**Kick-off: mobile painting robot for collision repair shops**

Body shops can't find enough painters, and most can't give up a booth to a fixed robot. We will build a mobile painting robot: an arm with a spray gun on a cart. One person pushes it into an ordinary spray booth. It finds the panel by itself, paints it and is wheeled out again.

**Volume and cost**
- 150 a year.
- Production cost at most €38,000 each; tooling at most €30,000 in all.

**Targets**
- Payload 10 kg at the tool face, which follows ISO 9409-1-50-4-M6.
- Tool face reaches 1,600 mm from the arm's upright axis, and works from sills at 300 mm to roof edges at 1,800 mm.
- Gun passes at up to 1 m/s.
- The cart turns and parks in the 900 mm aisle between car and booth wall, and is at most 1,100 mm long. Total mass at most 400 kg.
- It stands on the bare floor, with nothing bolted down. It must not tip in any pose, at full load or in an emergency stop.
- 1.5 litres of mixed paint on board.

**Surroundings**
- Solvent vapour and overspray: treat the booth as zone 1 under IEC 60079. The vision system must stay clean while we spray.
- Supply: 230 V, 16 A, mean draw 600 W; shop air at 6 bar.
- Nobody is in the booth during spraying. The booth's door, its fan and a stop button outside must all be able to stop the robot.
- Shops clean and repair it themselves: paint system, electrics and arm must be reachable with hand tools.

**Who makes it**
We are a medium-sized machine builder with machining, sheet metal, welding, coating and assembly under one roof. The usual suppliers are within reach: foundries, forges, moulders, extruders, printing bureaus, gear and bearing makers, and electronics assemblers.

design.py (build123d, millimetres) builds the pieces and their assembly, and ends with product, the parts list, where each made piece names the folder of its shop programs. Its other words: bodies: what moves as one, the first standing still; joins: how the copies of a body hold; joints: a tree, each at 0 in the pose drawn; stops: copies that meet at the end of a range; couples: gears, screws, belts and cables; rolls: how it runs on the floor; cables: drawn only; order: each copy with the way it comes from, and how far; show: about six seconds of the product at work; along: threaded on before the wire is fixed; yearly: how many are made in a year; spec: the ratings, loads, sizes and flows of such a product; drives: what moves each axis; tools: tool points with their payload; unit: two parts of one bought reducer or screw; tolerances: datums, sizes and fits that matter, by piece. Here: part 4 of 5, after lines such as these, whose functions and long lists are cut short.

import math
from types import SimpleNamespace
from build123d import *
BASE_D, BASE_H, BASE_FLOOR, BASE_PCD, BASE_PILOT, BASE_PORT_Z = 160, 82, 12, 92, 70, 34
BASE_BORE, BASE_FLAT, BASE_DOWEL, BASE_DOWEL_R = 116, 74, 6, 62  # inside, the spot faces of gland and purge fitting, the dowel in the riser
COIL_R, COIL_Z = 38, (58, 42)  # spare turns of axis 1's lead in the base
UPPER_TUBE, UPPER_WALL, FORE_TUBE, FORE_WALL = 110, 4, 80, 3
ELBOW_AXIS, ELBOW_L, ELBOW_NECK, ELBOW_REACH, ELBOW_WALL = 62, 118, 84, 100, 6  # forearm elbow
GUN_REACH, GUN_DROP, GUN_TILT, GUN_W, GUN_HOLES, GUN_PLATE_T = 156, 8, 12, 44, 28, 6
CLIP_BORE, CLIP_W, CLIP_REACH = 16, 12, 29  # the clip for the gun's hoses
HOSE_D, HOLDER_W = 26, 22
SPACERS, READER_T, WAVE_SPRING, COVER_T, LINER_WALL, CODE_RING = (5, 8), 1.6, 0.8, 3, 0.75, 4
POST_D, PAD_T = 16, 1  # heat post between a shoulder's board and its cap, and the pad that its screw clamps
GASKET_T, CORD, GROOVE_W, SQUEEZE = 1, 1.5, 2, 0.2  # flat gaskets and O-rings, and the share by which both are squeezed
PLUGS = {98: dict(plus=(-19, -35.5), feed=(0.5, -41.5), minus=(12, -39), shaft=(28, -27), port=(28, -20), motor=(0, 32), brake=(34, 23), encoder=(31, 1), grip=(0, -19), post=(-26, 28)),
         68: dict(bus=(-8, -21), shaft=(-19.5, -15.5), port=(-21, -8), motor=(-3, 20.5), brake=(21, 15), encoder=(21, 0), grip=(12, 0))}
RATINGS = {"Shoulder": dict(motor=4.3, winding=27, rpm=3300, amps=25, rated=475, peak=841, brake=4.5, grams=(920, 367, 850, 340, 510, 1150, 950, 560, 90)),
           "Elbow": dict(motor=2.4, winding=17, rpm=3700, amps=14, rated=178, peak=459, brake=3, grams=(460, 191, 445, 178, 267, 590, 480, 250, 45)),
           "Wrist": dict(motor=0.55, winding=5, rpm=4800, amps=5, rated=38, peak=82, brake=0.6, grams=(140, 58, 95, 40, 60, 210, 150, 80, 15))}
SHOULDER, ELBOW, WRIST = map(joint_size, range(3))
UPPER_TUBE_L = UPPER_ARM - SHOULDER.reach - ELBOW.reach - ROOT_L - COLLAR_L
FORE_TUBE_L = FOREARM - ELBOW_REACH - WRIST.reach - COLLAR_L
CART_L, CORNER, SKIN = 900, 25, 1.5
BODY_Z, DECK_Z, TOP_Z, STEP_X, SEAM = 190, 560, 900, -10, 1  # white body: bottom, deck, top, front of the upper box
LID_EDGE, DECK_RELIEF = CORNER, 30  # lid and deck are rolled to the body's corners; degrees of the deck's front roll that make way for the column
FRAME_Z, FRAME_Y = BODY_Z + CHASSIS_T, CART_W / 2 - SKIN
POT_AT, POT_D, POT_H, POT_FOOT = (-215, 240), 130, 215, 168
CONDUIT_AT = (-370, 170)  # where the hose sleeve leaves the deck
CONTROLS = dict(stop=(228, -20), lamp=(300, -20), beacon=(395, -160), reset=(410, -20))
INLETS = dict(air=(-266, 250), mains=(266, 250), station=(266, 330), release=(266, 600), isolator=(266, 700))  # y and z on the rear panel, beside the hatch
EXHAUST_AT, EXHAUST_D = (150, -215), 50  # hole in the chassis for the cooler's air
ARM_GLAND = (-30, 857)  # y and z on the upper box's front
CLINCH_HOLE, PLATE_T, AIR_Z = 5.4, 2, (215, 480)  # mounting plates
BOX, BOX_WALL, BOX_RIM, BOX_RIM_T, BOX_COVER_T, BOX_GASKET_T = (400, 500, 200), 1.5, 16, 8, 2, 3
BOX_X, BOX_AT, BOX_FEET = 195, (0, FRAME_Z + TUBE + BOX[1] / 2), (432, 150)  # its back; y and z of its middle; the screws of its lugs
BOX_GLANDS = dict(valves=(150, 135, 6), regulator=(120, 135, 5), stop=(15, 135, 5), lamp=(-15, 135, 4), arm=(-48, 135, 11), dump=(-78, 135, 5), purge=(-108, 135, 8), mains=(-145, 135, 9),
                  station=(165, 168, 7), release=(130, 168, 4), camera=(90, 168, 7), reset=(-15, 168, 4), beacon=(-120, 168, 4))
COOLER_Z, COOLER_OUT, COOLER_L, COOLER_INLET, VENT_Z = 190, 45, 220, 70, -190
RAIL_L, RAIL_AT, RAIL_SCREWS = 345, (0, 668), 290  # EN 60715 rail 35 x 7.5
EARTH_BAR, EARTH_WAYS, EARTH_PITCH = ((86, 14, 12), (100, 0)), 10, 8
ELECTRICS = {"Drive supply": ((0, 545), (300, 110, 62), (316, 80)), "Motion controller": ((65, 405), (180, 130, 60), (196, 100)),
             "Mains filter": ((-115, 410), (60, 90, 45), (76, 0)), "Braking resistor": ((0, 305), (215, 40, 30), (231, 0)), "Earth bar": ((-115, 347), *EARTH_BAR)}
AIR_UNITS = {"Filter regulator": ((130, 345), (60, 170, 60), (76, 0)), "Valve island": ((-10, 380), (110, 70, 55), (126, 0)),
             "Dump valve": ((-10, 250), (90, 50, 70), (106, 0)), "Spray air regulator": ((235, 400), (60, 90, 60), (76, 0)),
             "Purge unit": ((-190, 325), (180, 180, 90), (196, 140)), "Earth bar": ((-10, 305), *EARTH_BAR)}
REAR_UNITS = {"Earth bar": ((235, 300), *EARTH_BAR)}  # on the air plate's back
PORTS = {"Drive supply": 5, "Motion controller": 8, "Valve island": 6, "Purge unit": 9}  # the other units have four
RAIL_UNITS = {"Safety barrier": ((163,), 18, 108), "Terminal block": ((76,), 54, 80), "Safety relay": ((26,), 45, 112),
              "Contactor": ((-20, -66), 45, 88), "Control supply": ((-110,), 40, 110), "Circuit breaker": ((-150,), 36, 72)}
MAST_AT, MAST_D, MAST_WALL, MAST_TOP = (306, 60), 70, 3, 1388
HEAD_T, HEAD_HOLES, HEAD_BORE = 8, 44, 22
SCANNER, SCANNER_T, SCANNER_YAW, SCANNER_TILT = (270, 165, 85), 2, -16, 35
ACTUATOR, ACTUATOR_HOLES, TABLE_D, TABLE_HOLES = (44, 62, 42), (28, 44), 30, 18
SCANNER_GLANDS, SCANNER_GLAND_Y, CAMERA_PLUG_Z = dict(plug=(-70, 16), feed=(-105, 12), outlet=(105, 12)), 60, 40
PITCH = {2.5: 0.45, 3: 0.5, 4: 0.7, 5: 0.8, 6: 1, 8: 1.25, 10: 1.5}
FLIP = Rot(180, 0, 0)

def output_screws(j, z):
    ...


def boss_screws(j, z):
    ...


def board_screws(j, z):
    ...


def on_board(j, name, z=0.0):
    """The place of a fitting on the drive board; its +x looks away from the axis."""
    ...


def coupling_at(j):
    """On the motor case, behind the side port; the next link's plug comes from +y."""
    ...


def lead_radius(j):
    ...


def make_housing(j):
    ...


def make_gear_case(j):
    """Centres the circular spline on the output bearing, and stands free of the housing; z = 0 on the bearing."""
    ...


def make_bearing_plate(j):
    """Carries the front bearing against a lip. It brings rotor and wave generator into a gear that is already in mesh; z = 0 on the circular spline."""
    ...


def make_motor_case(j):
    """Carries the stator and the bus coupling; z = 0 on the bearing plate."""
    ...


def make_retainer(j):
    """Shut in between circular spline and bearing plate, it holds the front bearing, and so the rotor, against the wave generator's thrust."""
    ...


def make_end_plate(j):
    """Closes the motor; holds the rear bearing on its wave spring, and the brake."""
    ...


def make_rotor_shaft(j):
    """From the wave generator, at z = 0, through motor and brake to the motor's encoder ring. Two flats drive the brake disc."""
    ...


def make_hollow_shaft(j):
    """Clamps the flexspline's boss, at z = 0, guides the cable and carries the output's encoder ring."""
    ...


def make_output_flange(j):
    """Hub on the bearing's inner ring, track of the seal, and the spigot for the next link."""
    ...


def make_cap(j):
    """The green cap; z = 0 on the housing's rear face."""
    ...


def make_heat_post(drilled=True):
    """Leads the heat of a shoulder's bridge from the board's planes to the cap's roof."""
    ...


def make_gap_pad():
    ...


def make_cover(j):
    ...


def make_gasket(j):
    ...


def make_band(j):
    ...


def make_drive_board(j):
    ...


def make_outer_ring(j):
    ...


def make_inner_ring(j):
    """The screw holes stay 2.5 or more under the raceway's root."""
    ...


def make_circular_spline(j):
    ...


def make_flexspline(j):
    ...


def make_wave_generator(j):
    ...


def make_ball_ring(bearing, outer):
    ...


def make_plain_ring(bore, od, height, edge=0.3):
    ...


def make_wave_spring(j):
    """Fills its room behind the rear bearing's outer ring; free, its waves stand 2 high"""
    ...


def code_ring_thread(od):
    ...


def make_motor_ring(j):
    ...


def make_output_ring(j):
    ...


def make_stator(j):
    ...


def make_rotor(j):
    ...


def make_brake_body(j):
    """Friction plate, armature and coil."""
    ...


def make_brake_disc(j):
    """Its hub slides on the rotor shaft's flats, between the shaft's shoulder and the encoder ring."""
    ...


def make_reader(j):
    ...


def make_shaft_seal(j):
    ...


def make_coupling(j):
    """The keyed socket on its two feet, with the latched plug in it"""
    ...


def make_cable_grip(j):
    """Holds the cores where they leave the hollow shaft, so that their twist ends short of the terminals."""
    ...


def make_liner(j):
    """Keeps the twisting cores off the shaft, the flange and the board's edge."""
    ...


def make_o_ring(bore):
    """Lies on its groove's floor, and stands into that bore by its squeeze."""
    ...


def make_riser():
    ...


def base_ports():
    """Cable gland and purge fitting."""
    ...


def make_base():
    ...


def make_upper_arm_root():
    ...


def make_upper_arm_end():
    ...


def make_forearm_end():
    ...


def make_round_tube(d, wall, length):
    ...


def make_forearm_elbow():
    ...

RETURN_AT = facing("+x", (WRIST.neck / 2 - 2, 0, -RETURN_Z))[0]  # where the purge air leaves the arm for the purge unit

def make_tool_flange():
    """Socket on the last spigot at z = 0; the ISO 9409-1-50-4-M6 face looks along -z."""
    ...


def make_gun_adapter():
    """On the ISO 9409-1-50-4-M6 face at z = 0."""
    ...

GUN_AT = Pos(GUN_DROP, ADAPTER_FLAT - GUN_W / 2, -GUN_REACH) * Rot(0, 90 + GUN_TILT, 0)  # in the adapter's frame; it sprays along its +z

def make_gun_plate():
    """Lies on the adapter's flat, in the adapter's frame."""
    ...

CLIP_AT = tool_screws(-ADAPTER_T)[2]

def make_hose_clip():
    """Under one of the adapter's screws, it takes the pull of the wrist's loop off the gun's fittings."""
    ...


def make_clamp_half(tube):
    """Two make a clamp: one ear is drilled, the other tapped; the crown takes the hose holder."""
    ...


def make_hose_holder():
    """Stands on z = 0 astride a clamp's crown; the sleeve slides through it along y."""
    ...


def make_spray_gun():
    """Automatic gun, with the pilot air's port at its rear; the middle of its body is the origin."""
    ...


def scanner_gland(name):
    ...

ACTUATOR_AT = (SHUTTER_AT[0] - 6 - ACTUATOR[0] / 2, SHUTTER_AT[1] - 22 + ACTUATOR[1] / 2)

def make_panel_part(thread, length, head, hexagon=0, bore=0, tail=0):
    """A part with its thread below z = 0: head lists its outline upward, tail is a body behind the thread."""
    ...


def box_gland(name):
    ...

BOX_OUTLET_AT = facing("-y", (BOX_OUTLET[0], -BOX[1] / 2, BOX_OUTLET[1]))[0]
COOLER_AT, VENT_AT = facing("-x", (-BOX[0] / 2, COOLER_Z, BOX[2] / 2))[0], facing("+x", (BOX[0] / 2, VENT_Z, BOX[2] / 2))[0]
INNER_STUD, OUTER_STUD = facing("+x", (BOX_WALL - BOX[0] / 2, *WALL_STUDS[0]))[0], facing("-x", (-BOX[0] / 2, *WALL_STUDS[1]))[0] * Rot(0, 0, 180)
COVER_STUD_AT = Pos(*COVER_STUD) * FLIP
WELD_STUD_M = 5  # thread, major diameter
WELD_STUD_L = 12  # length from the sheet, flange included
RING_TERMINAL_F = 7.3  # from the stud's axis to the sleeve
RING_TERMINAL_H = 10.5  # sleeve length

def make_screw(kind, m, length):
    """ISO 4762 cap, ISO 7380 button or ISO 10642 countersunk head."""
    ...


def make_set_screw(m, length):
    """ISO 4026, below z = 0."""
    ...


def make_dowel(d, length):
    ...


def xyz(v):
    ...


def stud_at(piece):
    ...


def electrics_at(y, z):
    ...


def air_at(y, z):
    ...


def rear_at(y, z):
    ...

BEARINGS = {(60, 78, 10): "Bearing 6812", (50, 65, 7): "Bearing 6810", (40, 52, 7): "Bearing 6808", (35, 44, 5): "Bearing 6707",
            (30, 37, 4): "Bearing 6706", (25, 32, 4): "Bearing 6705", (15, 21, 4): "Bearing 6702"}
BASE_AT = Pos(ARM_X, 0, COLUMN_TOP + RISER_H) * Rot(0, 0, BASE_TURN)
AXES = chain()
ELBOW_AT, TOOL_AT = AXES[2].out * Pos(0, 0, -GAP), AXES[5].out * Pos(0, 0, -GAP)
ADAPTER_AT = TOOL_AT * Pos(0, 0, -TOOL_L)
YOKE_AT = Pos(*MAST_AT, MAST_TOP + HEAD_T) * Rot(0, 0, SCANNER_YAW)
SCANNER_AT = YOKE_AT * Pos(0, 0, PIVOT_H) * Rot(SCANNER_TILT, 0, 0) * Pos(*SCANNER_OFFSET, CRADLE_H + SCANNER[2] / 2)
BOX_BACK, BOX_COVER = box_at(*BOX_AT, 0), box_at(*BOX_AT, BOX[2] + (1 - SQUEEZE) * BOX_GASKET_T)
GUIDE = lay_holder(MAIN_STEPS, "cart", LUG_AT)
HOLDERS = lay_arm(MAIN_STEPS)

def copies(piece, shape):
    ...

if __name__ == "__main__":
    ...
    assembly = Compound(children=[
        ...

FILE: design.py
        *copies("Riser", make_riser()),  # Riser
        *copies("Base", make_base()),  # Base
        *copies("Purge fitting", make_panel_part(10, 8, [(12, 4), (12, 16), (10, 16), (10, 20)], 14, 6)),  # Purge fitting
        *copies("Shoulder rotor shaft", make_rotor_shaft(SHOULDER)),  # Shoulder rotor shaft
        *copies("Shoulder motor rotor", make_rotor(SHOULDER)),  # Shoulder motor rotor
        *copies("Shoulder end plate", make_end_plate(SHOULDER)),  # Shoulder end plate
        *copies("Shoulder wave spring", make_wave_spring(SHOULDER)),  # Shoulder wave spring
        *copies("Bearing 6810 outer ring", make_ball_ring((50, 65, 7), outer=True)),  # Bearing 6810 outer ring
        *copies("Bearing 6810 inner ring", make_ball_ring((50, 65, 7), outer=False)),  # Bearing 6810 inner ring
        *copies("Shoulder wave generator", make_wave_generator(SHOULDER)),  # Shoulder wave generator
        *copies("Bearing 6706 outer ring", make_ball_ring((30, 37, 4), outer=True)),  # Bearing 6706 outer ring
        *copies("Bearing 6706 inner ring", make_ball_ring((30, 37, 4), outer=False)),  # Bearing 6706 inner ring
        *copies("Shoulder crossed roller outer ring", make_outer_ring(SHOULDER)),  # Shoulder crossed roller outer ring
        *copies("Shoulder crossed roller inner ring", make_inner_ring(SHOULDER)),  # Shoulder crossed roller inner ring
        *copies("Shoulder flexspline", make_flexspline(SHOULDER)),  # Shoulder flexspline
        *copies("Shoulder hollow shaft", make_hollow_shaft(SHOULDER)),  # Shoulder hollow shaft
        *copies("Shoulder bearing plate", make_bearing_plate(SHOULDER)),  # Shoulder bearing plate
        *copies("Shoulder motor case", make_motor_case(SHOULDER)),  # Shoulder motor case
        *copies("Shoulder bearing retainer", make_retainer(SHOULDER)),  # Shoulder bearing retainer
        *copies("Bearing 6812 outer ring", make_ball_ring((60, 78, 10), outer=True)),  # Bearing 6812 outer ring
        *copies("Bearing 6812 inner ring", make_ball_ring((60, 78, 10), outer=False)),  # Bearing 6812 inner ring
        *copies("Shoulder motor stator", make_stator(SHOULDER)),  # Shoulder motor stator
        *copies("Shoulder brake disc", make_brake_disc(SHOULDER)),  # Shoulder brake disc
        *copies("Shoulder brake body", make_brake_body(SHOULDER)),  # Shoulder brake body
        *copies("Shoulder motor encoder ring", make_motor_ring(SHOULDER)),  # Shoulder motor encoder ring
        *copies("Shoulder circular spline", make_circular_spline(SHOULDER)),  # Shoulder circular spline
        *copies("Shoulder gear case", make_gear_case(SHOULDER)),  # Shoulder gear case
        *copies("Spacer M3x5", make_plain_ring(3.2, 6, SPACERS[0])),  # Spacer M3x5
        *copies("Spacer M3x8", make_plain_ring(3.2, 6, SPACERS[1])),  # Spacer M3x8
        *copies("Set screw M2.5x4, thread lock", make_set_screw(2.5, 4)),  # Set screw M2.5x4, thread lock
        *copies("Large encoder reader", make_reader(ELBOW)),  # Large encoder reader
        *copies("Shoulder output encoder ring", make_output_ring(SHOULDER)),  # Shoulder output encoder ring
        *copies("Large drive board", make_drive_board(ELBOW)),  # Large drive board
        *copies("Large cable grip", make_cable_grip(ELBOW)),  # Large cable grip
        *copies("Large bus coupling", make_coupling(ELBOW)),  # Large bus coupling
        *copies("Heat post", make_heat_post()),  # Heat post
        *copies("Thermal pad", make_plain_ring(3.2, POST_D, PAD_T, 0.1)),  # Thermal pad
        *copies("Gap pad", make_gap_pad()),  # Gap pad
        *copies("Shoulder housing", make_housing(SHOULDER)),  # Shoulder housing
        *copies("Shoulder shaft seal", make_shaft_seal(SHOULDER)),  # Shoulder shaft seal
        *copies("Shoulder output flange", make_output_flange(SHOULDER)),  # Shoulder output flange
        *copies("Shoulder cable liner", make_liner(SHOULDER)),  # Shoulder cable liner
        *copies("Shoulder spigot O-ring", make_o_ring(SHOULDER.nose)),  # Shoulder spigot O-ring
        *copies("Shoulder band", make_band(SHOULDER)),  # Shoulder band
        *copies("Upper arm root", make_upper_arm_root()),  # Upper arm root
        *copies("Upper arm tube", make_round_tube(UPPER_TUBE, UPPER_WALL, UPPER_TUBE_L)),  # Upper arm tube
        *copies("Upper arm end", make_upper_arm_end()),  # Upper arm end
        *copies("Elbow spigot O-ring", make_o_ring(ELBOW.nose)),  # Elbow spigot O-ring
        *copies("Elbow rotor shaft", make_rotor_shaft(ELBOW)),  # Elbow rotor shaft
        *copies("Elbow motor rotor", make_rotor(ELBOW)),  # Elbow motor rotor
        *copies("Elbow end plate", make_end_plate(ELBOW)),  # Elbow end plate
        *copies("Elbow wave spring", make_wave_spring(ELBOW)),  # Elbow wave spring
        *copies("Bearing 6808 outer ring", make_ball_ring((40, 52, 7), outer=True)),  # Bearing 6808 outer ring
        *copies("Bearing 6808 inner ring", make_ball_ring((40, 52, 7), outer=False)),  # Bearing 6808 inner ring
        *copies("Elbow wave generator", make_wave_generator(ELBOW)),  # Elbow wave generator
        *copies("Bearing 6705 outer ring", make_ball_ring((25, 32, 4), outer=True)),  # Bearing 6705 outer ring
        *copies("Bearing 6705 inner ring", make_ball_ring((25, 32, 4), outer=False)),  # Bearing 6705 inner ring
        *copies("Elbow crossed roller outer ring", make_outer_ring(ELBOW)),  # Elbow crossed roller outer ring
        *copies("Elbow crossed roller inner ring", make_inner_ring(ELBOW)),  # Elbow crossed roller inner ring
        *copies("Elbow flexspline", make_flexspline(ELBOW)),  # Elbow flexspline
        *copies("Elbow hollow shaft", make_hollow_shaft(ELBOW)),  # Elbow hollow shaft
        *copies("Elbow bearing plate", make_bearing_plate(ELBOW)),  # Elbow bearing plate
        *copies("Elbow motor case", make_motor_case(ELBOW)),  # Elbow motor case
        *copies("Elbow bearing retainer", make_retainer(ELBOW)),  # Elbow bearing retainer
        *copies("Elbow motor stator", make_stator(ELBOW)),  # Elbow motor stator
        *copies("Elbow brake disc", make_brake_disc(ELBOW)),  # Elbow brake disc
        *copies("Elbow brake body", make_brake_body(ELBOW)),  # Elbow brake body
        *copies("Elbow motor encoder ring", make_motor_ring(ELBOW)),  # Elbow motor encoder ring
        *copies("Elbow circular spline", make_circular_spline(ELBOW)),  # Elbow circular spline
        *copies("Elbow gear case", make_gear_case(ELBOW)),  # Elbow gear case
        *copies("Elbow output encoder ring", make_output_ring(ELBOW)),  # Elbow output encoder ring
        *copies("Elbow housing", make_housing(ELBOW)),  # Elbow housing
        *copies("Elbow shaft seal", make_shaft_seal(ELBOW)),  # Elbow shaft seal
        *copies("Elbow output flange", make_output_flange(ELBOW)),  # Elbow output flange
        *copies("Elbow cable liner", make_liner(ELBOW)),  # Elbow cable liner
        *copies("Elbow band", make_band(ELBOW)),  # Elbow band
        *copies("Forearm elbow", make_forearm_elbow()),  # Forearm elbow
        *copies("Forearm tube", make_round_tube(FORE_TUBE, FORE_WALL, FORE_TUBE_L)),  # Forearm tube
        *copies("Forearm end", make_forearm_end()),  # Forearm end
        *copies("Wrist spigot O-ring", make_o_ring(WRIST.nose)),  # Wrist spigot O-ring
        *copies("Wrist rotor shaft", make_rotor_shaft(WRIST)),  # Wrist rotor shaft
        *copies("Wrist motor rotor", make_rotor(WRIST)),  # Wrist motor rotor
        *copies("Wrist end plate", make_end_plate(WRIST)),  # Wrist end plate
        *copies("Wrist wave spring", make_wave_spring(WRIST)),  # Wrist wave spring
        *copies("Wrist wave generator", make_wave_generator(WRIST)),  # Wrist wave generator
        *copies("Bearing 6702 outer ring", make_ball_ring((15, 21, 4), outer=True)),  # Bearing 6702 outer ring
        *copies("Bearing 6702 inner ring", make_ball_ring((15, 21, 4), outer=False)),  # Bearing 6702 inner ring
        *copies("Wrist crossed roller outer ring", make_outer_ring(WRIST)),  # Wrist crossed roller outer ring
        *copies("Wrist crossed roller inner ring", make_inner_ring(WRIST)),  # Wrist crossed roller inner ring
        *copies("Wrist flexspline", make_flexspline(WRIST)),  # Wrist flexspline
        *copies("Wrist hollow shaft", make_hollow_shaft(WRIST)),  # Wrist hollow shaft
        *copies("Wrist bearing plate", make_bearing_plate(WRIST)),  # Wrist bearing plate
        *copies("Wrist motor case", make_motor_case(WRIST)),  # Wrist motor case
        *copies("Wrist bearing retainer", make_retainer(WRIST)),  # Wrist bearing retainer
        *copies("Bearing 6707 outer ring", make_ball_ring((35, 44, 5), outer=True)),  # Bearing 6707 outer ring
        *copies("Bearing 6707 inner ring", make_ball_ring((35, 44, 5), outer=False)),  # Bearing 6707 inner ring
        *copies("Wrist motor stator", make_stator(WRIST)),  # Wrist motor stator
        *copies("Wrist brake disc", make_brake_disc(WRIST)),  # Wrist brake disc
        *copies("Wrist brake body", make_brake_body(WRIST)),  # Wrist brake body
        *copies("Wrist motor encoder ring", make_motor_ring(WRIST)),  # Wrist motor encoder ring
        *copies("Wrist circular spline", make_circular_spline(WRIST)),  # Wrist circular spline
        *copies("Wrist gear case", make_gear_case(WRIST)),  # Wrist gear case
        *copies("Spacer M2.5x5", make_plain_ring(2.7, 5, SPACERS[0])),  # Spacer M2.5x5
        *copies("Spacer M2.5x8", make_plain_ring(2.7, 5, SPACERS[1])),  # Spacer M2.5x8
        *copies("Small encoder reader", make_reader(WRIST)),  # Small encoder reader
        *copies("Wrist output encoder ring", make_output_ring(WRIST)),  # Wrist output encoder ring
        *copies("Small drive board", make_drive_board(WRIST)),  # Small drive board
        *copies("Small cable grip", make_cable_grip(WRIST)),  # Small cable grip
        *copies("Small bus coupling", make_coupling(WRIST)),  # Small bus coupling
        *copies("Wrist housing", make_housing(WRIST)),  # Wrist housing
        *copies("Wrist shaft seal", make_shaft_seal(WRIST)),  # Wrist shaft seal
        *copies("Wrist output flange", make_output_flange(WRIST)),  # Wrist output flange
        *copies("Wrist cable liner", make_liner(WRIST)),  # Wrist cable liner
        *copies("Wrist band", make_band(WRIST)),  # Wrist band
        *copies("Tool flange", make_tool_flange()),  # Tool flange
        *copies("Purge return fitting", make_panel_part(8, 8, [(10, 0), (10, 14), (9, 14), (9, 17)], bore=4)),  # Purge return fitting
        *copies("Shoulder cap", make_cap(SHOULDER)),  # Shoulder cap
        *copies("Shoulder cap O-ring", make_o_ring(SHOULDER.bore)),  # Shoulder cap O-ring
        *copies("Shoulder cover gasket", make_gasket(SHOULDER)),  # Shoulder cover gasket
        *copies("Shoulder cover", make_cover(SHOULDER)),  # Shoulder cover
        *copies("Elbow cap", make_cap(ELBOW)),  # Elbow cap
        *copies("Elbow cap O-ring", make_o_ring(ELBOW.bore)),  # Elbow cap O-ring
        *copies("Elbow cover gasket", make_gasket(ELBOW)),  # Elbow cover gasket
        *copies("Elbow cover", make_cover(ELBOW)),  # Elbow cover
        *copies("Wrist cap", make_cap(WRIST)),  # Wrist cap
        *copies("Wrist cap O-ring", make_o_ring(WRIST.bore)),  # Wrist cap O-ring
        *copies("Wrist cover gasket", make_gasket(WRIST)),  # Wrist cover gasket
        *copies("Wrist cover", make_cover(WRIST)),  # Wrist cover
        *copies("Gun adapter", make_gun_adapter()),  # Gun adapter
        *copies("Hose clip", make_hose_clip()),  # Hose clip
        *copies("Gun plate", make_gun_plate()),  # Gun plate
        *copies("Spray gun", make_spray_gun()),  # Spray gun
        *copies("Upper arm clamp half", make_clamp_half(UPPER_TUBE)),  # Upper arm clamp half
        *copies("Hose holder", make_hose_holder()),  # Hose holder
        *copies("Forearm clamp half", make_clamp_half(FORE_TUBE)),  # Forearm clamp half
        *copies("Dowel 3x10", make_dowel(3, 10)),  # Dowel 3x10
        *copies("Dowel 3x24", make_dowel(3, 24)),  # Dowel 3x24
        *copies("Dowel 3x8", make_dowel(3, 8)),  # Dowel 3x8
        *copies("Dowel 4x10", make_dowel(4, 10)),  # Dowel 4x10
        *copies("Dowel 4x12", make_dowel(4, 12)),  # Dowel 4x12
        *copies("Dowel 5x35", make_dowel(5, 35)),  # Dowel 5x35
        *copies("Dowel 6x14", make_dowel(6, 14)),  # Dowel 6x14
        *copies("Dowel 6x40", make_dowel(6, 40)),  # Dowel 6x40
        *copies("Dowel 8x24", make_dowel(8, 24)),  # Dowel 8x24
        *copies("Button screw M2.5x5, thread lock", make_screw("ISO7380", 2.5, 5)),  # Button screw M2.5x5, thread lock
        *copies("Button screw M3x6, thread lock", make_screw("ISO7380", 3, 6)),  # Button screw M3x6, thread lock
        *copies("Button screw M3x8, thread lock", make_screw("ISO7380", 3, 8)),  # Button screw M3x8, thread lock
        *copies("Button screw M4x6", make_screw("ISO7380", 4, 6)),  # Button screw M4x6
        *copies("Button screw M4x6, thread lock", make_screw("ISO7380", 4, 6)),  # Button screw M4x6, thread lock
        *copies("Button screw M4x8", make_screw("ISO7380", 4, 8)),  # Button screw M4x8
        *copies("Button screw M4x8, thread lock", make_screw("ISO7380", 4, 8)),  # Button screw M4x8, thread lock
        *copies("Button screw M5x10", make_screw("ISO7380", 5, 10)),  # Button screw M5x10
        *copies("Button screw M5x12", make_screw("ISO7380", 5, 12)),  # Button screw M5x12
        *copies("Button screw M5x8", make_screw("ISO7380", 5, 8)),  # Button screw M5x8
        *copies("Cap screw M10x30 12.9, thread lock", make_screw("ISO4762", 10, 30)),  # Cap screw M10x30 12.9, thread lock
        *copies("Cap screw M10x35 12.9, thread lock", make_screw("ISO4762", 10, 35)),  # Cap screw M10x35 12.9, thread lock
        *copies("Cap screw M10x70, thread lock", make_screw("ISO4762", 10, 70)),  # Cap screw M10x70, thread lock
        *copies("Cap screw M2.5x10, thread lock", make_screw("ISO4762", 2.5, 10)),  # Cap screw M2.5x10, thread lock
        *copies("Cap screw M2.5x12, thread lock", make_screw("ISO4762", 2.5, 12)),  # Cap screw M2.5x12, thread lock
        *copies("Cap screw M2.5x16, thread lock", make_screw("ISO4762", 2.5, 16)),  # Cap screw M2.5x16, thread lock
        *copies("Cap screw M2.5x25, thread lock", make_screw("ISO4762", 2.5, 25)),  # Cap screw M2.5x25, thread lock
        *copies("Cap screw M2.5x6, thread lock", make_screw("ISO4762", 2.5, 6)),  # Cap screw M2.5x6, thread lock
        *copies("Cap screw M2.5x8, thread lock", make_screw("ISO4762", 2.5, 8)),  # Cap screw M2.5x8, thread lock
        *copies("Cap screw M3x10, thread lock", make_screw("ISO4762", 3, 10)),  # Cap screw M3x10, thread lock
        *copies("Cap screw M3x16, thread lock", make_screw("ISO4762", 3, 16)),  # Cap screw M3x16, thread lock
        *copies("Cap screw M3x20, thread lock", make_screw("ISO4762", 3, 20)),  # Cap screw M3x20, thread lock
        *copies("Cap screw M3x25, thread lock", make_screw("ISO4762", 3, 25)),  # Cap screw M3x25, thread lock
        *copies("Cap screw M3x8, thread lock", make_screw("ISO4762", 3, 8)),  # Cap screw M3x8, thread lock
        *copies("Cap screw M4x25, thread lock", make_screw("ISO4762", 4, 25)),  # Cap screw M4x25, thread lock
        *copies("Cap screw M4x8, thread lock", make_screw("ISO4762", 4, 8)),  # Cap screw M4x8, thread lock
        *copies("Cap screw M5x12, thread lock", make_screw("ISO4762", 5, 12)),  # Cap screw M5x12, thread lock
        *copies("Cap screw M5x16 12.9, thread lock", make_screw("ISO4762", 5, 16)),  # Cap screw M5x16 12.9, thread lock
        *copies("Cap screw M5x16, thread lock", make_screw("ISO4762", 5, 16)),  # Cap screw M5x16, thread lock
        *copies("Cap screw M5x20 12.9, thread lock", make_screw("ISO4762", 5, 20)),  # Cap screw M5x20 12.9, thread lock
        *copies("Cap screw M5x20, thread lock", make_screw("ISO4762", 5, 20)),  # Cap screw M5x20, thread lock
        *copies("Cap screw M5x30, thread lock", make_screw("ISO4762", 5, 30)),  # Cap screw M5x30, thread lock
        *copies("Cap screw M6x12, thread lock", make_screw("ISO4762", 6, 12)),  # Cap screw M6x12, thread lock
        *copies("Cap screw M6x16, thread lock", make_screw("ISO4762", 6, 16)),  # Cap screw M6x16, thread lock
        *copies("Cap screw M6x40, thread lock", make_screw("ISO4762", 6, 40)),  # Cap screw M6x40, thread lock
        *copies("Cap screw M8x16, thread lock", make_screw("ISO4762", 8, 16)),  # Cap screw M8x16, thread lock
        *copies("Cap screw M8x20, thread lock", make_screw("ISO4762", 8, 20)),  # Cap screw M8x20, thread lock
        *copies("Cap screw M8x25 12.9, thread lock", make_screw("ISO4762", 8, 25)),  # Cap screw M8x25 12.9, thread lock
        *copies("Cap screw M8x30 12.9, thread lock", make_screw("ISO4762", 8, 30)),  # Cap screw M8x30 12.9, thread lock
        *copies("Cap screw M8x30, thread lock", make_screw("ISO4762", 8, 30)),  # Cap screw M8x30, thread lock
        *copies("Cap screw M8x45, thread lock", make_screw("ISO4762", 8, 45)),  # Cap screw M8x45, thread lock
        *copies("Countersunk screw M2.5x8, thread lock", make_screw("ISO10642", 2.5, 8)),  # Countersunk screw M2.5x8, thread lock
        *copies("Countersunk screw M3x10, thread lock", make_screw("ISO10642", 3, 10)),  # Countersunk screw M3x10, thread lock
        *copies("Countersunk screw M3x8, thread lock", make_screw("ISO10642", 3, 8)),  # Countersunk screw M3x8, thread lock
        *copies("Countersunk screw M4x12, thread lock", make_screw("ISO10642", 4, 12)),  # Countersunk screw M4x12, thread lock
        *copies("Countersunk screw M5x12, thread lock", make_screw("ISO10642", 5, 12)),  # Countersunk screw M5x12, thread lock
        *copies("Countersunk screw M5x16, thread lock", make_screw("ISO10642", 5, 16)),  # Countersunk screw M5x16, thread lock
        *copies("Countersunk screw M6x20, thread lock", make_screw("ISO10642", 6, 20)),  # Countersunk screw M6x20, thread lock
    ])


# ================================================================ cables and hoses
EARTH = "#a8c820 plastic"


def spot(frame, *point):
    return (frame * Pos(*point)).position


def cable(d, finish, *points):
    """Hangs free through (body, place) points; each is passed along the circle through it and its neighbours."""
    at = [Vector(p) for _, p in points]
    legs = [Vector(), *[(b - a) / (b - a).length ** 2 for a, b in zip(at, at[1:])], Vector()]
    return {"d": d, "finish": finish, "through": [[body, xyz(p), xyz((u + v).normalized())] for (body, _), p, u, v in zip(points, at, legs, legs[1:])]}


def laid(d, finish, *points):
    """Straight from (body, place) to (body, place), round each corner on 3.2 diameters, or on what its legs leave."""
    at = [Vector(p) for _, p in points]
    legs = [b - a for a, b in zip(at, at[1:])]
    ways = [leg.normalized() for leg in legs]
    halves = [math.radians(u.get_angle(v)) / 2 for u, v in zip(ways, ways[1:])]
    needs = [0, *[3.2 * d * math.tan(half) for half in halves], 0]
    shares = [min(1, leg.length / (a + b + 0.1)) for leg, a, b in zip(legs, needs, needs[1:])]
    through = [(points[0][0], at[0], ways[0])]
    for k, half in enumerate(halves, 1):
        u, v, t = ways[k - 1], ways[k], needs[k] * min(shares[k - 1:k + 1])
        arc = [(at[k] - u * t, u), (at[k] + (v - u).normalized() * t * math.tan(half / 2), (u + v).normalized()), (at[k] + v * t, v)] if half > 0.01 else [(at[k], u)]
        through += [(points[k][0], p, w) for p, w in arc if (p - through[-1][1]).length > 0.5]
    through = through[:-1] if (at[-1] - through[-1][1]).length < 0.5 else through
    return {"d": d, "finish": finish, "through": [[body, xyz(p), xyz(w)] for body, p, w in [*through, (points[-1][0], at[-1], ways[-1])]]}


def spliced(*lengths):
    """One cable that is laid for part of its way, and hangs free for the rest."""
    return {**lengths[0], "through": [point for length in lengths for point in length["through"]]}


def on(body, *points, frame=Pos()):
    return [(body, spot(frame, *p)) for p in points]


def polar(r, angle, z):
    return r * math.cos(math.radians(angle)), r * math.sin(math.radians(angle)), z


# The bus is three loose cores, which bear the joints' twist, and whose lugs, ferrules and small plug pass every bore one by one
CORES, SIGNAL_D = {"plus": (-1, "red plastic"), "signal": (0, "violet plastic"), "minus": (1, "black plastic")}, 2.2


def flying(j):
    """The height at which leads cross over the board's parts."""
    return j.parts_z + (12.6 if j is WRIST else 14.4)


def plug(j, name, rise):
    """The last corners of a lead that comes down on its plug."""
    x, y = PLUGS[j.board][name]
    return [(x, y, flying(j) + 1), (x, y, j.parts_z + rise)]


def bus_end(j, core, end, fused=False):
    """The last corners of a core of the shaft's or the port's lead: on its plug, in its cage, or under its terminal's screw."""
    first = end == "shaft"
    if core == "signal":
        return plug(j, end, 5 if j is WRIST else 7)
    if j is WRIST:
        x, y = PLUGS[j.board]["bus"]
        y += 3.5 * ((0.5 + first) if core == "minus" else -0.5 - (not first))
        return [(x + 29, y + 2, j.parts_z + 7), (x + 12, y, j.parts_z + 4), (x + 4, y, j.parts_z + 4)]
    return [(*PLUGS[j.board]["feed" if fused and core == "plus" else core], j.parts_z + (6 if first else 9.5))]


def from_board(axis, core, d):
    """From its terminal through the grip to the top of the hollow shaft."""
    j, side = axis.size, CORES[core][0]
    grip, across, up = axis.case * on_board(j, "grip", j.parts_z + j.grip_h), side * (d / 2 + 0.05), -0.25 * d if side else 0.55 * d
    inward, outward = -math.hypot(*PLUGS[j.board]["grip"]) - up, 10 if j is WRIST else 7
    ends = bus_end(j, core, "shaft", j is ELBOW)
    rise = [(19, -13, flying(j) - 1)] if j is WRIST and not side else []
    return on(axis.case_body, *ends[::-1], *rise, frame=axis.case) + on(axis.case_body, (outward, across, up), (inward, across, up), frame=grip)


def to_coupling(axis, core):
    """In by the side port, through a spare loop that lets the plug be mated before the spigot goes in."""
    j = axis.size
    x, e, (drop, side) = j.bore / 2 + 2.8, CORES[core][0] * (j.core + 0.1), (17, 21) if j is WRIST else (26, 32)
    corners = [(x, e, j.port), (x, e, j.port - drop + e), (x, side - e, j.port - drop + e), (x - 1, side - e, j.coupling_z - e)]
    return on(axis.case_body, *corners, frame=axis.case) + on(axis.case_body, (e, j.coupling[1] / 2, j.coupling[2] / 2), frame=axis.case * coupling_at(j))


def port_lead(axis, core):
    """From the board, down beside the motor, to the coupling's socket."""
    j, k = axis.size, CORES[core][0]
    e, beside = k * (j.core + 0.1), j.case / 2 + j.core / 2 + 0.35
    x, y = {"Shoulder": (56, -8), "Elbow": (47, -5), "Wrist": (31.5, -4)}[j.name]
    turn, wide = math.degrees(e / beside), j.coupling[1] / 2 + 6 * j.core + 2
    behind = turn - math.degrees(math.asin(wide / beside))
    corners = [*bus_end(j, core, "port")[::-1], (x, y + e, flying(j)), (x, y + e, j.board_z - 5), polar(beside, behind + 4, j.brake_z + 2), polar(beside + j.core / 4, behind, j.coupling_z + e)]
    return on(axis.case_body, *corners, frame=axis.case) + on(axis.case_body, (-e, -j.coupling[1] / 2, j.coupling[2] / 2), frame=axis.case * coupling_at(j))


def joint_leads(axis):
    """Motor phases, brake coil and the encoders' flat cable, each up past the board to its terminal or plug."""
    j, leads, small = axis.size, [], axis.size is WRIST
    (x, y), (u, v), (mx, my) = polar(lead_radius(j), 20, 0)[:2], {"Shoulder": (51.5, 16), "Elbow": (42, 7), "Wrist": (29.5, 4.6)}[j.name], PLUGS[j.board]["motor"]
    for k in (-1, 0, 1):
        dx, dy, _ = polar(0.58 * j.phase, 20 + 120 * k, 0)
        pole = mx + k * j.pole
        end = [(pole, 9 + k * j.phase, j.parts_z + 5), (pole, my - 4.5, j.parts_z + 4)] if small else [(pole + 4, 17 + k * j.phase, flying(j) - 2), (pole, my, j.parts_z + 6)]
        corners = [(x + dx, y + dy, j.plate_z - 1.5), (x + dx, y + dy, j.brake_z + 4), (u + dx, v + dy, j.board_z - 3), (u + dx, v + dy, flying(j)), *end]
        leads.append(laid(j.phase, "orange plastic", *on(axis.case_body, *corners, frame=axis.case)))
    notch = j.notch[1]
    coil = [(j.brake / 2, 1, j.back_z - 5), (max(notch + 2.5, j.brake / 2 + 5), 1, j.back_z - 5), (notch + 2.5, 1, flying(j) + 1), *plug(j, "brake", 6)]
    flat = [(j.reader / 2 - 1, 0, j.reader_z + READER_T + 1), (notch + 0.8, 0, j.reader_z + READER_T + 1), (notch + 0.8, 0, j.parts_z + 7), *[(*PLUGS[j.board]["encoder"], j.parts_z + z) for z in (7, 4.3)]]
    return leads + [laid(d, finish, *on(axis.case_body, *corners, frame=axis.case)) for d, finish, corners in ((1.4, "red silicone", coil), (0.4, "white plastic", flat))]


def spare_turns(e):
    """A turn and a half in the base, for a core that lies e beside the axis. They let axis 1 hang 200 over its socket while its plug is mated."""
    (top, low), steps = COIL_Z, 18
    turns = [polar(COIL_R - e, 30 * k, top + (low - top) * k / steps) for k in range(1, steps)]
    return [(0, e, top), (COIL_R - e, e, top), *turns, (4 - COIL_R, e, low - 12)]


def arm_harness():
    """From the enclosure to the base the cable is armoured with steel braid."""
    one, two, three, four, five, six = AXES
    y, z = ARM_GLAND
    supply = spliced(laid(11, "dark grey rubber", *on("cart", *through_gland("arm", rail_end("Terminal block", 1), 822)[::-1], (170, y, 822), (110, y, z), (STEP_X - 25, y, z))),
                     cable(11, "dark grey rubber", *on("cart", (-92, y + 8, z + 45), (-116, 40, 972), (-140, 76, 1022))),
                     laid(11, "dark grey rubber", *on("cart", (-178, 98, 1062)), *on("cart", (BASE_FLAT + 62, 0, BASE_PORT_Z), (48, 0, BASE_PORT_Z), frame=BASE_AT)))
    cables = [supply, *[lead for axis in AXES for lead in joint_leads(axis)]]
    for core, (side, finish) in CORES.items():
        thick, thin = (j.core if side else SIGNAL_D for j in (SHOULDER, WRIST))
        e, end, h = side * (SHOULDER.core + 0.1), SHOULDER.coupling[1] / 2, BASE_FLOOR + SHOULDER.coupling[2] / 2
        runs = [(thick, on("cart", (48, e / 2, BASE_PORT_Z), (38, e, BASE_PORT_Z), (end + 10, e, h), (end, e, h), frame=BASE_AT)),
                (thick, from_board(one, core, thick) + on("cart", *spare_turns(e), (4 - COIL_R, e, h), (-end, e, h), frame=BASE_AT)),
                (thick, from_board(two, core, thick) + to_coupling(one, core)),
                (thick, to_coupling(two, core)[::-1] + to_coupling(three, core)),
                (thin, from_board(three, core, thin) + on("forearm", (0, side * thin, -ELBOW_AXIS), frame=ELBOW_AT) + to_coupling(four, core)),
                (thin, from_board(four, core, thin) + to_coupling(five, core)),
                (thin, from_board(five, core, thin) + to_coupling(six, core)),
                *[(thin if axis.size is WRIST else thick, port_lead(axis, core)) for axis in AXES]]
        cables += [laid(d, finish, *points) for d, points in runs]
    return cables


def hose_pack():
    """Paint, spray air, pilot air, the purge air's return and the gun's earth wire in one sleeve, from the deck through the five holders.
    Up to the one on the column it lies still, clear under the arm's cable. From there a loop of 850 feeds the whole turn of axis 1.
    From its cuff they hang in a loop that is long enough for every pose of the wrist, and all but the return pass through the clip on the tool."""
    through = lambda body, holder: on(body, (0, HOLDER_W / 2, 0), (0, -HOLDER_W / 2, 0), frame=holder)
    cuff, end, gun, clip = (-711, -214, 1590), (-733, -230, 1580), ADAPTER_AT * GUN_AT, ADAPTER_AT * CLIP_AT * Pos(CLIP_REACH, 0, 0)
    still = cable(HOSE_D, "black rubber", *on("cart", (*CONDUIT_AT, DECK_Z - 30), (*CONDUIT_AT, DECK_Z + 60), (-372, 165, 860), (-350, 145, 985), (-295, 108, 1045), (-243, 35, 1060)),
                  *through("cart", GUIDE))
    free = laid(HOSE_D, "black rubber", *on("cart", (0, -12, 0), (0, -40, 0), frame=GUIDE), *on("shoulder", *BASE_LOOP), *on("upper arm", (0, 95, 0), (0, 12, 0), frame=HOLDERS[0]))
    carried = cable(HOSE_D, "black rubber", *through("upper arm", HOLDERS[0]), *on("upper arm", (-40, -143, 1634)), *through("upper arm", HOLDERS[1]),
                    *on("upper arm", (150, -142, 1895), (265, -130, 1875)), *on("forearm", (330, -32, 1822), (262, 65, 1812), (130, 88, 1875), (25, 80, 1955)), *through("forearm", HOLDERS[2]),
                    *on("forearm", (-250, 10, 1850), (-400, -35, 1768)), *through("forearm", HOLDERS[3]), *on("forearm", (-625, -150, 1630), cuff))

    def loop(dx, dz, n=len(WRIST_LOOP)):
        points = [(x + dx, y - dx, z + dz) for x, y, z in (end, *WRIST_LOOP[:n])]
        return on("forearm", *points[:3]) + on("hand", *points[3:])

    def held(dx, dy):
        return on("tool", (dx, dy, -2), (dx, dy, CLIP_W + 2), frame=clip)

    def fitting(y, z, stub):
        return on("tool", (-GUN_W / 2 - stub - 8, y, z), (-GUN_W / 2 - stub, y, z), frame=gun)

    arc = on("tool", (-66, -14, -70), (-52, -5, -112), (-24, 0, -134), (0, 0, -108), (0, 0, -78), frame=gun)  # the pilot air's hose, with its kink guard
    return [spliced(still, free, carried), cable(HOSE_D + 7, "black rubber", *on("forearm", cuff, end)),
            cable(8, "white plastic", *loop(-3, -3), *held(-3.5, 0), *fitting(-6, -12, 24)),
            cable(6, "white plastic", *loop(4, -2), *held(1.5, 4.5), *fitting(6, 14, 24)),
            cable(3, "white plastic", *loop(0, 9), *held(6, 0), *fitting(-15, 4, 0)),
            cable(6, "white plastic", *loop(-2, 4), *held(1.5, -4.5)),
            cable(6, "black rubber", *held(1.5, -4.5)[1:], *arc), cable(16, "black rubber", *arc[:2]),
            cable(6, "white plastic", *loop(4, 5, 3), *on("tool", (0, -130, 75), (0, -45, 78), (0, 0, 30), (0, 0, 17), frame=TOOL_AT * RETURN_AT))]


BASE_LOOP = [(-110, -425, 1070), (-45, -425, 1255)]
WRIST_LOOP = [(-783, -295, 1535), (-760, -385, 1450), (-660, -420, 1375), (-555, -385, 1380), (-527, -315, 1425), (-562, -260, 1452)]  # 700 long
FRONT_X, LANE_X, OVER_Z, RISER_X = BOX_X + 150, -122, AIR_Z[1] + 12, 150  # wires run in front of the electrics, in front of the air units, over the air plate, and up behind the enclosure


def rail_end(name, side, k=0, shift=0):
    """A rail module's upper (1) or lower (-1) terminal."""
    spots, _, depth = RAIL_UNITS[name]
    return xyz(spot(electrics_at(RAIL_AT[0] + spots[k] + shift, RAIL_AT[1]), 0, side * 32.5, 0.7 * depth))


def unit_end(name, k):
    """One of the terminals or fittings on a screwed unit."""
    (at, (w, h, d), _), n = {**ELECTRICS, **AIR_UNITS}[name], PORTS.get(name, 4)
    return xyz(spot((electrics_at if name in ELECTRICS else air_at)(*at), ((n - 1) / 2 - k) * w / (n + 2), h / 2 + 6, d / 2 + 5))


def run(d, finish, *points):
    return laid(d, finish, *on("cart", *points))


def wire(d, finish, a, b):
    """In the enclosure, from terminal to terminal."""
    return run(d, finish, a, (FRONT_X, a[1], a[2]), (FRONT_X, b[1], b[2]), b)


def through_gland(name, end, top=815):
    """From a corner over the enclosure down through its gland to a terminal."""
    x, y, _ = spot(BOX_BACK * box_gland(name), 0, 0, 0)
    across = [(x, *end[1:])] if abs(end[1] - y) > 70 else []
    return [(x, y, top), (x, y, end[2]), *across, end]


def lane(end, z=None):
    """From an air unit's fitting out into the paint bay."""
    return [end, (LANE_X, end[1], end[2])] + ([(LANE_X, end[1], z)] if z else [])


def over(end, y, x=90):
    """From an air unit's fitting over the air plate."""
    return [*lane(end), (LANE_X, y, OVER_Z), (x, y, OVER_Z)]


def into_box(start, name, end):
    """From an air unit's fitting over the air plate, up behind the enclosure and in by its gland."""
    way_in = through_gland(name, end)
    return [*over(start, way_in[0][1], RISER_X), (RISER_X, *way_in[0][1:]), *way_in]


def conduit(dx, dy):
    """Past the column and up into the hose sleeve."""
    x, y = CONDUIT_AT[0] + dx, CONDUIT_AT[1] + dy
    return [(-235, 118 + dy, 478 + dx), (x, y, 478 + dx), (x, y, DECK_Z - 30)]


def earth_way(frame_at, units, k):
    """A way of an earth bar, and the corner in front of it."""
    return [tuple(spot(frame_at(*units["Earth bar"][0]), EARTH_PITCH * (k - (EARTH_WAYS - 1) / 2), 0, z)) for z in (EARTH_BAR[0][2], 40)]


def to_ring(stud, body="cart"):
    return on(body, (45, 0, 10), (RING_TERMINAL_F + RING_TERMINAL_H, 0, 3), frame=stud)

def earth_wiring():
    """From the mains cable to two bars, and from these to each stud, the pot and the gun. The wires to door, hatch and cover are long enough to open them."""
    dry, wet, inner = ((lambda k, bar=bar: earth_way(*bar, k)) for bar in ((rear_at, REAR_UNITS), (air_at, AIR_UNITS), (electrics_at, ELECTRICS)))
    ring = lambda piece: to_ring(stud_at(piece), "door" if piece == "Door" else "cart")
    mains = [(CART_L / 2 - x, *INLETS["mains"]) for x in (45, 0)]
    runs = [(dry(7) + [(200, 268, 262), (370, 266, 236)] + mains, []), (dry(8) + [(200, 284, 360), (400, 284, 380)], ring("Rear panel")), (dry(9) + [(200, 310, 315)], ring("Service panel")),
            (dry(6) + [(200, 254, 275), (420, 240, 275), (425, 170, 290), (432, 150, 340)], ring("Rear hatch")),
            (dry(1) + [(165, 90, 300), (175, -150, 345), (185, -210, 365)], to_ring(BOX_BACK * OUTER_STUD)),
            (dry(3) + [(78, 0, 600), (82, -110, 830), (170, -225, 835), (215, -300, 800)], ring("Upper side panel")),
            (dry(2) + [(70, 180, 520), (62, 20, 560), (30, -60, 630)], ring("Upper front panel")), (dry(0) + [(60, 90, 255)], ring("Chassis")),
            (dry(5) + [(78, 235, 480), (78, 235, 780), (120, 235, 860)], ring("Lid")),
            (dry(4) + [(55, 231, OVER_Z + 12), (-60, 60, OVER_Z + 12), (-110, 40, 330)] + wet(2)[::-1], []),
            (wet(9) + [(-135, -70, 295), (-150, -300, 305)], ring("Side panel")), (wet(7) + [(-150, -130, 260), (-380, -170, 270)], ring("Front panel")),
            (wet(8) + [(-150, -60, 330), (-150, -110, 530)], ring("Deck")),
            (wet(0) + [(-110, 90, 255), (-235, 112, 275), (-310, 130, 285), (-350, 290, 280)], ring("Door")),
            (wet(1) + [(-100, 110, 285), (-115, POT_AT[1] - 15, 300), (POT_AT[0] + POT_D / 2, POT_AT[1], 300)], []),
            (wet(3) + [(-135, 40, 430)] + conduit(0, -8), []),
            (inner(0) + [(255, -178, 365)], to_ring(BOX_BACK * INNER_STUD)), (inner(1) + [(360, -140, 330), (370, 60, 400), (380, 60, 290)], to_ring(BOX_COVER * COVER_STUD_AT)),
            (through_gland("mains", inner(2)[1], BOX_AT[1] + BOX[1] / 2)[:2] + inner(2)[:1], [])]
    units = [unit_end("Mains filter", 2), unit_end("Drive supply", 4), rail_end("Control supply", -1, 0, 12), unit_end("Motion controller", 7), rail_end("Safety barrier", -1, 0, 5)]
    return [laid(3, EARTH, *on("cart", *points), *end) for points, end in runs] + [wire(3, EARTH, inner(k)[0], end) for k, end in enumerate(units, 3)]


def up_mast(dx, dy=0):
    """From the corner under the post to the corner over its head."""
    return [(MAST_AT[0] + dx, MAST_AT[1] + dy, z) for z in (800, MAST_TOP + HEAD_T + 30)]


def to_mast(port, y, dx, dy):
    """From an air unit's fitting up behind the enclosure, over it and up the post."""
    rise = up_mast(dx, dy)
    return [*over(port, y, RISER_X), (RISER_X, y, rise[0][2]), (rise[0][0], y, rise[0][2]), *rise]


def into_scanner(name, x, z):
    """From the post's head through a gland in the tray to the camera."""
    return [spot(YOKE_AT, x, 70, z), *[spot(SCANNER_AT * scanner_gland(name), 0, 0, out) for out in (75, 4 - CAMERA_PLUG_Z)]]


def shutter_tube(side):
    """One opens the shutter, the other shuts it."""
    shift = 2.5 * side
    fitting = spot(SCANNER_AT, ACTUATOR_AT[0] + 10 * side, ACTUATOR_AT[1] + 18, SCANNER[2] / 2 + ACTUATOR[2] + 14)
    free = [*[spot(SCANNER_AT, shift, y, z) for y, z in ((110, -40), (100, 60), (20, 125))], fitting]
    return spliced(run(4, "red plastic", *to_mast(unit_end("Valve island", 1.5 + side / 2), 15 - 2 * shift, shift, -5), spot(YOKE_AT, 6 + shift, 40, 45)), cable(4, "red plastic", *on("cart", *free)))


def enclosure_wiring():
    supply, controller = lambda k: unit_end("Drive supply", k), lambda k: unit_end("Motion controller", k)
    block, relay = lambda side, shift=0: rail_end("Terminal block", side, 0, shift), lambda side, shift=0: rail_end("Safety relay", side, 0, shift)
    return [wire(8, "black rubber", rail_end("Circuit breaker", -1), unit_end("Mains filter", 3)), wire(8, "black rubber", unit_end("Mains filter", 0), supply(3)),
            wire(6, "black rubber", unit_end("Mains filter", 1), rail_end("Control supply", -1)),
            wire(6, "red silicone", supply(1), rail_end("Contactor", -1, 1)), wire(6, "red silicone", rail_end("Contactor", 1, 1), rail_end("Contactor", 1)),
            wire(6, "red silicone", rail_end("Contactor", -1), block(-1, -18)), wire(6, "black rubber", supply(2), block(-1)), wire(6, "white plastic", block(-1, 18), unit_end("Braking resistor", 0)),
            wire(3, "violet plastic", supply(0), relay(-1, 14)), wire(3, "violet plastic", relay(1, 14), block(1, -9)),
            wire(4, "blue plastic", rail_end("Control supply", 1), relay(1, -14)), wire(4, "blue plastic", rail_end("Control supply", -1, 0, -12), controller(5)),
            wire(3, "blue plastic", relay(-1, -14), rail_end("Contactor", -1, 0, 14)), wire(3, "blue plastic", relay(-1, -7), rail_end("Contactor", -1, 1, 14)),
            wire(3, "blue plastic", relay(-1, 19), rail_end("Safety barrier", -1, 0, -5)),  # the only supply of the gun's valves
            wire(5, "violet plastic", controller(2), block(-1, 9)), wire(4, "yellow plastic", controller(3), relay(-1, 5)), wire(4, "blue plastic", controller(0), rail_end("Safety barrier", -1)),
            run(5, "green plastic", *through_gland("station", controller(6), BOX_AT[1] + BOX[1] / 2))]


def cabinet_wiring():
    rear, inside = CART_L / 2, CART_L / 2 - SKIN
    (air_y, air_z), (mains_y, mains_z), (switch_x, switch_y, switch_z) = INLETS["air"], INLETS["mains"], (inside - 80, *INLETS["isolator"])
    purge, valves, dump, regulator = ((lambda k, name=name: unit_end(name, k)) for name in ("Purge unit", "Valve island", "Dump valve", "Spray air regulator"))
    block, relay = lambda shift: rail_end("Terminal block", 1, 0, shift), lambda shift: rail_end("Safety relay", 1, 0, shift)
    under = lambda name, depth, z: [(*CONTROLS[name], TOP_Z - depth), (*CONTROLS[name], z)]
    behind = lambda name, depth, x: [(rear - depth, *INLETS[name]), (x, *INLETS[name])]
    filter_in, filter_out = (xyz(spot(air_at(*AIR_UNITS["Filter regulator"][0]), x, 0, 32)) for x in (-30, 30))
    beside = lambda end, dy, z: [end, (end[0], end[1] + dy, end[2]), (LANE_X, end[1] + dy, z)]
    feed, outlet = [spot(BASE_AT * base_ports()[1], 0, 0, out) for out in (45, 20)], spot(BOX_BACK * BOX_OUTLET_AT, 0, 0, 12)
    pot = lambda dx: [(POT_AT[0] + dx, POT_AT[1], z) for z in (FRAME_Z + POT_H + 30, 478)]
    cooler_in = [spot(BOX_BACK * COOLER_AT, -x, 0, COOLER_OUT) for x in (COOLER_INLET + 90, COOLER_INLET)]
    cooler_out = [spot(BOX_BACK * COOLER_AT, 0, -down, COOLER_OUT) for down in (COOLER_L, COOLER_L + 55)]
    return [
        spliced(cable(10, "black rubber", *on("cart", (rear + 330, mains_y + 60, 5), (rear + 170, mains_y + 20, 90), (rear + 100, mains_y, mains_z - 50))),
                run(10, "black rubber", (rear + 25, mains_y, mains_z), (335, mains_y, mains_z), (320, switch_y + 6, switch_z - 15), (switch_x, switch_y + 6, switch_z - 15))),
        run(9, "black rubber", *over(purge(0), -170, 100), (100, -170, 570), (100, switch_y + 6, switch_z + 15), (switch_x, switch_y + 6, switch_z + 15)),
        run(9, "black rubber", *into_box(purge(1), "mains", rail_end("Circuit breaker", 1))),
        run(5, "yellow plastic", *under("stop", 44, 835), *through_gland("stop", relay(7), 835)),
        run(4, "grey plastic", *under("reset", 38, 852), (370, -15, 852), *through_gland("reset", relay(0), 835)),
        run(4, "grey plastic", *behind("release", 38, 345), (340, 240, 660), (340, 240, 838), *through_gland("release", relay(-7), 838)),
        run(7, "yellow plastic", *behind("station", 20, 355), (355, 220, 440), (355, 220, 820), *through_gland("station", relay(19), 820)),
        run(4, "grey plastic", *under("lamp", 38, 840), *through_gland("lamp", block(-20), 840)),
        run(4, "grey plastic", *under("beacon", 30, 855), (366, -135, 855), *through_gland("beacon", block(18), 830)),
        run(6, "light blue plastic", *into_box(valves(0), "valves", rail_end("Safety barrier", 1))),
        run(5, "yellow plastic", *into_box(dump(3), "dump", relay(-19))),
        run(5, "grey plastic", *into_box(regulator(0), "regulator", unit_end("Motion controller", 1))),
        cable(16, "blue plastic", *on("cart", (1060, 900, 8), (900, 620, 75), (720, 150, 190), (600, air_y + 70, 245), (rear + 60, air_y, air_z), (rear + 38, air_y, air_z))),
        run(12, "blue plastic", (rear - 12, air_y, air_z), (90, air_y, air_z), (90, 205, 400), (90, 205, OVER_Z), (-100, 205, OVER_Z), (-100, 205, filter_in[2]), (filter_in[0], 205, filter_in[2]), filter_in),
        run(8, "blue plastic", *beside(filter_out, -30, 330), *lane(purge(8))[::-1]),
        run(10, "blue plastic", *beside(filter_out, -36, 345), (LANE_X - 20, -200, 440), (LANE_X, cooler_in[0].Y, OVER_Z), (cooler_in[0].X, cooler_in[0].Y, OVER_Z), *cooler_in),
        run(19, "black rubber", *cooler_out, (*EXHAUST_AT, 300), (*EXHAUST_AT, BODY_Z - 20)),
        run(8, "blue plastic", *beside(filter_out, -30, 310), *lane(dump(0))[::-1]),
        run(8, "blue plastic", *lane(dump(2)), *lane(valves(5))[::-1]),
        run(6, "blue plastic", *lane(dump(1)), (-140, 110, 400), (-160, 150, 478), *pot(-22)[::-1]),
        run(6, "white plastic", *pot(22), (-190, 150, 478), *conduit(-6, 4)),
        run(8, "white plastic", *lane(valves(4)), (LANE_X + 5, 150, 440), *[(x, *regulator(1)[1:]) for x in (LANE_X + 5, regulator(1)[0])]),
        run(8, "white plastic", *lane(regulator(3)), (LANE_X, 130, 484), *conduit(6, 3)),
        run(6, "black rubber", *lane(valves(3)), (-160, 70, 470), *conduit(-6, -4)),
        run(8, "blue plastic", *into_box(purge(2), "purge", (0, BOX_GLANDS["purge"][0], BOX_AT[1] + BOX[1] / 2))[:-1]),
        run(8, "blue plastic", *over(purge(3), 95, 115), (115, 95, outlet.Z), (outlet.X - 50, outlet.Y, outlet.Z), (outlet.X - 10, outlet.Y, outlet.Z)),
        spliced(run(6, "blue plastic", *lane(purge(4)), (-175, 60, 478), *conduit(0, 8)),
                cable(6, "blue plastic", *on("cart", (*CONDUIT_AT, DECK_Z + 60), (-400, 150, 900), (-442, 108, 1075), *feed))),
        run(6, "black rubber", *lane(purge(5)), (-190, 60, 484), *conduit(6, -5)),
        run(4, "blue plastic", *to_mast(purge(6), 30, -7, 0), *into_scanner("feed", -35, 30)),
        run(4, "black plastic", *to_mast(purge(7), 0, 7, 0), *into_scanner("outlet", 35, 30)),
        run(7, "black rubber", *through_gland("camera", unit_end("Motion controller", 4), 800)[::-1], *up_mast(0, 4.5), *into_scanner("plug", -12, 30)),
        shutter_tube(1), shutter_tube(-1),
    ]


# ================================================================ product
def made(name, material, finish, **more):
    return {name: {"folder": name.lower().replace(" ", "_"), "material": material, "finish": finish, **more}}


def bought(name, sold_as, finish, grams, material="steel", threads=(), **more):
    return {name: {"bought": sold_as, "finish": finish, "material": material, "grams": grams, **({"threads": list(threads)} if threads else {}), **more}}


def threads(m, depth, places, male=False, pitch=None):
    return [{"male": male, "d": m, "pitch": pitch or PITCH[m], "from": xyz(p.position), "to": xyz(spot(p, 0, 0, -depth))} for p in places]


def panel_thread(d, pitch, length):
    return threads(d, length, [Pos()], True, pitch)


def stud_threads(*studs):
    return threads(WELD_STUD_M, WELD_STUD_L - 2, [stud * Pos(0, 0, WELD_STUD_L) for stud in studs], male=True)


def code_ring_piece(name, bore, od, track):
    return bought(name, f"magnetic encoder ring {od} x {bore} on a set screw hub, {track}", "blackened steel", round(0.023 * (od**2 - bore**2)), threads=threads(2.5, (od - bore) / 2, code_ring_thread(od)))


def joint_pieces(j):
    n, r = j.name, RATINGS[j.name]
    stator, rotor, spline, flexspline, cam, outer, inner, brake, disc = r["grams"]
    motor = f"frameless torque motor {j.stator} x {j.stack}, bore {j.rotor}, {r['motor']} N m, 48 V {r['winding']} A, {r['rpm']} rpm"
    gear = f"strain wave reducer, high-torque cup component set {j.gear}, {j.ratio} to 1"
    ring, holding = f"crossed roller bearing {j.ring_bore} x {j.bore} x {j.ring_w}", f"spring-applied hollow shaft brake {r['brake']} N m, 24 V"
    return {
        **made(f"{n} housing", "aluminium A356", WHITE),  # the foundry also hardens it to T6 and seals its pores
        **made(f"{n} gear case", AL, "aluminium"), **made(f"{n} bearing plate", AL, "aluminium"), **made(f"{n} motor case", AL, "aluminium"), **made(f"{n} bearing retainer", AL, "aluminium"),
        **made(f"{n} end plate", AL, "aluminium"), **made(f"{n} rotor shaft", SHAFT, "bright steel"), **made(f"{n} hollow shaft", SHAFT, "bright steel"),
        **made(f"{n} output flange", "aluminium 7075-T6", "grey anodised"), **made(f"{n} cap", AL, f"{GREEN} paint"), **made(f"{n} cover", SHEET_AL, "#45474d paint"),
        **made(f"{n} cover gasket", "rubber NBR", "black rubber"), **made(f"{n} band", "rubber EPDM", f"{GREEN} plastic"),
        **bought(f"{n} motor stator", motor, "copper", stator, "laminated steel and copper"), **bought(f"{n} motor rotor", motor, "nickel", rotor),
        **bought(f"{n} circular spline", gear, "grey steel", spline), **bought(f"{n} flexspline", gear, "bright steel", flexspline), **bought(f"{n} wave generator", gear, "bright steel", cam),
        **bought(f"{n} crossed roller outer ring", ring, "ground steel", outer, "bearing steel"),
        **bought(f"{n} crossed roller inner ring", ring, "ground steel", inner, "bearing steel", threads(j.out_m, j.ring_w, output_screws(j, 0) + boss_screws(j, j.ring_w))),
        **bought(f"{n} brake body", holding, "zinc steel", brake, threads=threads(j.small_m, 10, board_screws(j, j.brake_h))), **bought(f"{n} brake disc", holding, "blackened steel", disc),
        **code_ring_piece(f"{n} motor encoder ring", j.code_seat, j.motor_ring, "incremental"), **code_ring_piece(f"{n} output encoder ring", j.pilot[0] - 1.5, j.output_ring, "absolute 19 bit"),
        **bought(f"{n} wave spring", f"wave spring washer for a {j.rear[1]} mm bearing, 2 mm free", "blackened steel", round(j.rear[1] ** 2 / 2000, 1), "spring steel"),
        **bought(f"{n} shaft seal", f"rotary shaft seal {j.seal_d} x {j.seal_od} x {j.seal_w}, FKM", "black rubber", round(j.seal_d / 4), "rubber FKM"),
        **bought(f"{n} cap O-ring", f"O-ring {j.bore - 3} x {CORD}, FKM", "black rubber", 1, "rubber FKM"),
        **bought(f"{n} spigot O-ring", f"O-ring {j.socket - 4} x {CORD}, FKM", "black rubber", 1, "rubber FKM"),
        **bought(f"{n} cable liner", f"polyamide tube {j.cable_bore} x {LINER_WALL}, cut to length", "white plastic", round(j.cable_bore * j.top / 450), "PA12"),
    }


WHITE, GREEN, AL, SHEET_AL, SHAFT, STEEL = "#e6e7e9 paint", "#6fbf5f", "aluminium 6061-T6", "aluminium 5052-H32", "alloy steel 42CrMo4", "mild steel S235"
CASTOR, HINGE, LOCK = "total-lock swivel castor, whose pedal brakes wheel and swivel, 125 x 37 conductive polyurethane, plate 100 x 85, 250 kg", "surface hinge 60 x 70, 180 degrees", "quarter-turn latch with detent, grip adjustable from 48 to 52"
READER = "dual magnetic encoder reader, 3.3 V, with a self-powered turn counter"
TERMINAL = "crimp ring terminal M5, blue, 1.5-2.5 mm2"
ACTUATOR_NAME = "pneumatic rotary table actuator, 100 degrees, 1.5 N m at 6 bar, double acting"
PIECES = {
    **joint_pieces(SHOULDER), **joint_pieces(ELBOW), **joint_pieces(WRIST),
    **{k: v for name in ("Base", "Upper arm root", "Upper arm tube", "Upper arm end", "Forearm tube", "Forearm end") for k, v in made(name, AL, WHITE).items()},
    **{k: v for name in ("Tool flange", "Gun adapter", "Gun plate", "Upper arm clamp half", "Forearm clamp half") for k, v in made(name, AL, "aluminium").items()},
    **made("Riser", AL, "#7d7f82 paint"), **made("Heat post", AL, "aluminium"), **made("Hose holder", "PA12", "black plastic"),
    **made("Forearm elbow", "aluminium A356", WHITE),  # hardened to T6 and sealed by the foundry
    **made("Large drive board", "FR4", "green"), **made("Small drive board", "FR4", "green"),
    **{k: v for name in ("Chassis", "Castor pad", "Column", "Top plate", "Short post", "Tall post", "Sill", "Cross rail", "Lid bearer", "Shelf", "Gusset", "Gusset strap",
                         "Hose lug", "Enclosure foot", "Mast foot", "Mast", "Mast head") for k, v in made(name, STEEL, WHITE).items()},
    **{k: v for name in ("Front panel", "Upper front panel", "Rear panel", "Side panel", "Upper side panel", "Service panel", "Door", "Rear hatch", "Deck", "Lid")
       for k, v in made(name, "steel DC01", WHITE).items()},
    **made("Skirt", "steel DC01", "#44474d paint"), **made("Ballast plate", STEEL, "#44474d paint"),
    **bought("Ball corner", f"pressed weld-in ball corner R{LID_EDGE} x {SKIN}, steel DC01", WHITE, 11, "steel DC01"),
    **made("Electrics plate", "galvanised steel DX51D", "zinc steel"), **made("Air plate", "galvanised steel DX51D", "zinc steel"), **made("Rating plate", SHEET_AL, "black anodised"),
    **{k: v for name in ("Scanner yoke", "Scanner cradle", "Scanner tray", "Shutter") for k, v in made(name, SHEET_AL, "#8d8f8e paint").items()},
    **made("Scanner hood", SHEET_AL, "#d03050 paint"),
    **{k: v for (d, od, w), name in BEARINGS.items() for ring in ("outer", "inner")
       for k, v in bought(f"{name} {ring} ring", f"thin section ball bearing {name[-4:]}-2RS C3, sealed on both sides, {d} x {od} x {w}", "ground steel", round(0.0021 * (od**2 - d**2) * w, 1), "bearing steel").items()},
    **bought("Large encoder reader", f"{READER}, 70 x 34", "green", 12, "FR4"), **bought("Small encoder reader", f"{READER}, 47 x 18", "green", 6, "FR4"),
    **{k: v for m, od in ((3, 6), (2.5, 5)) for h in SPACERS for k, v in bought(f"Spacer M{m}x{h}", f"spacer sleeve {m + 0.2:g} x {od} x {h}, brass", "brass", round(od * od * h / 210, 1), "brass").items()},
    **bought("Large bus coupling", "keyed, latched hybrid plug and socket, 2 x 40 A and 3 signal contacts, 80 V", "black plastic", 14, "PA6"),
    **bought("Small bus coupling", "keyed, latched hybrid plug and socket, 2 x 20 A and 3 signal contacts, 80 V", "black plastic", 5, "PA6"),
    **{k: v for kind, j, grams in (("Large", ELBOW, 0.8), ("Small", WRIST, 0.4))
       for k, v in bought(f"{kind} cable grip", f"screw-mount cable grip for a {j.grip_bore} mm bundle", "white plastic", grams, "PA6", threads(j.small_m, 4, [FLIP])).items()},
    **bought("Thermal pad", f"insulating thermal pad {POST_D} x {PAD_T}, 6 W/mK, tacky on one side", "grey rubber", 0.6, "silicone"),
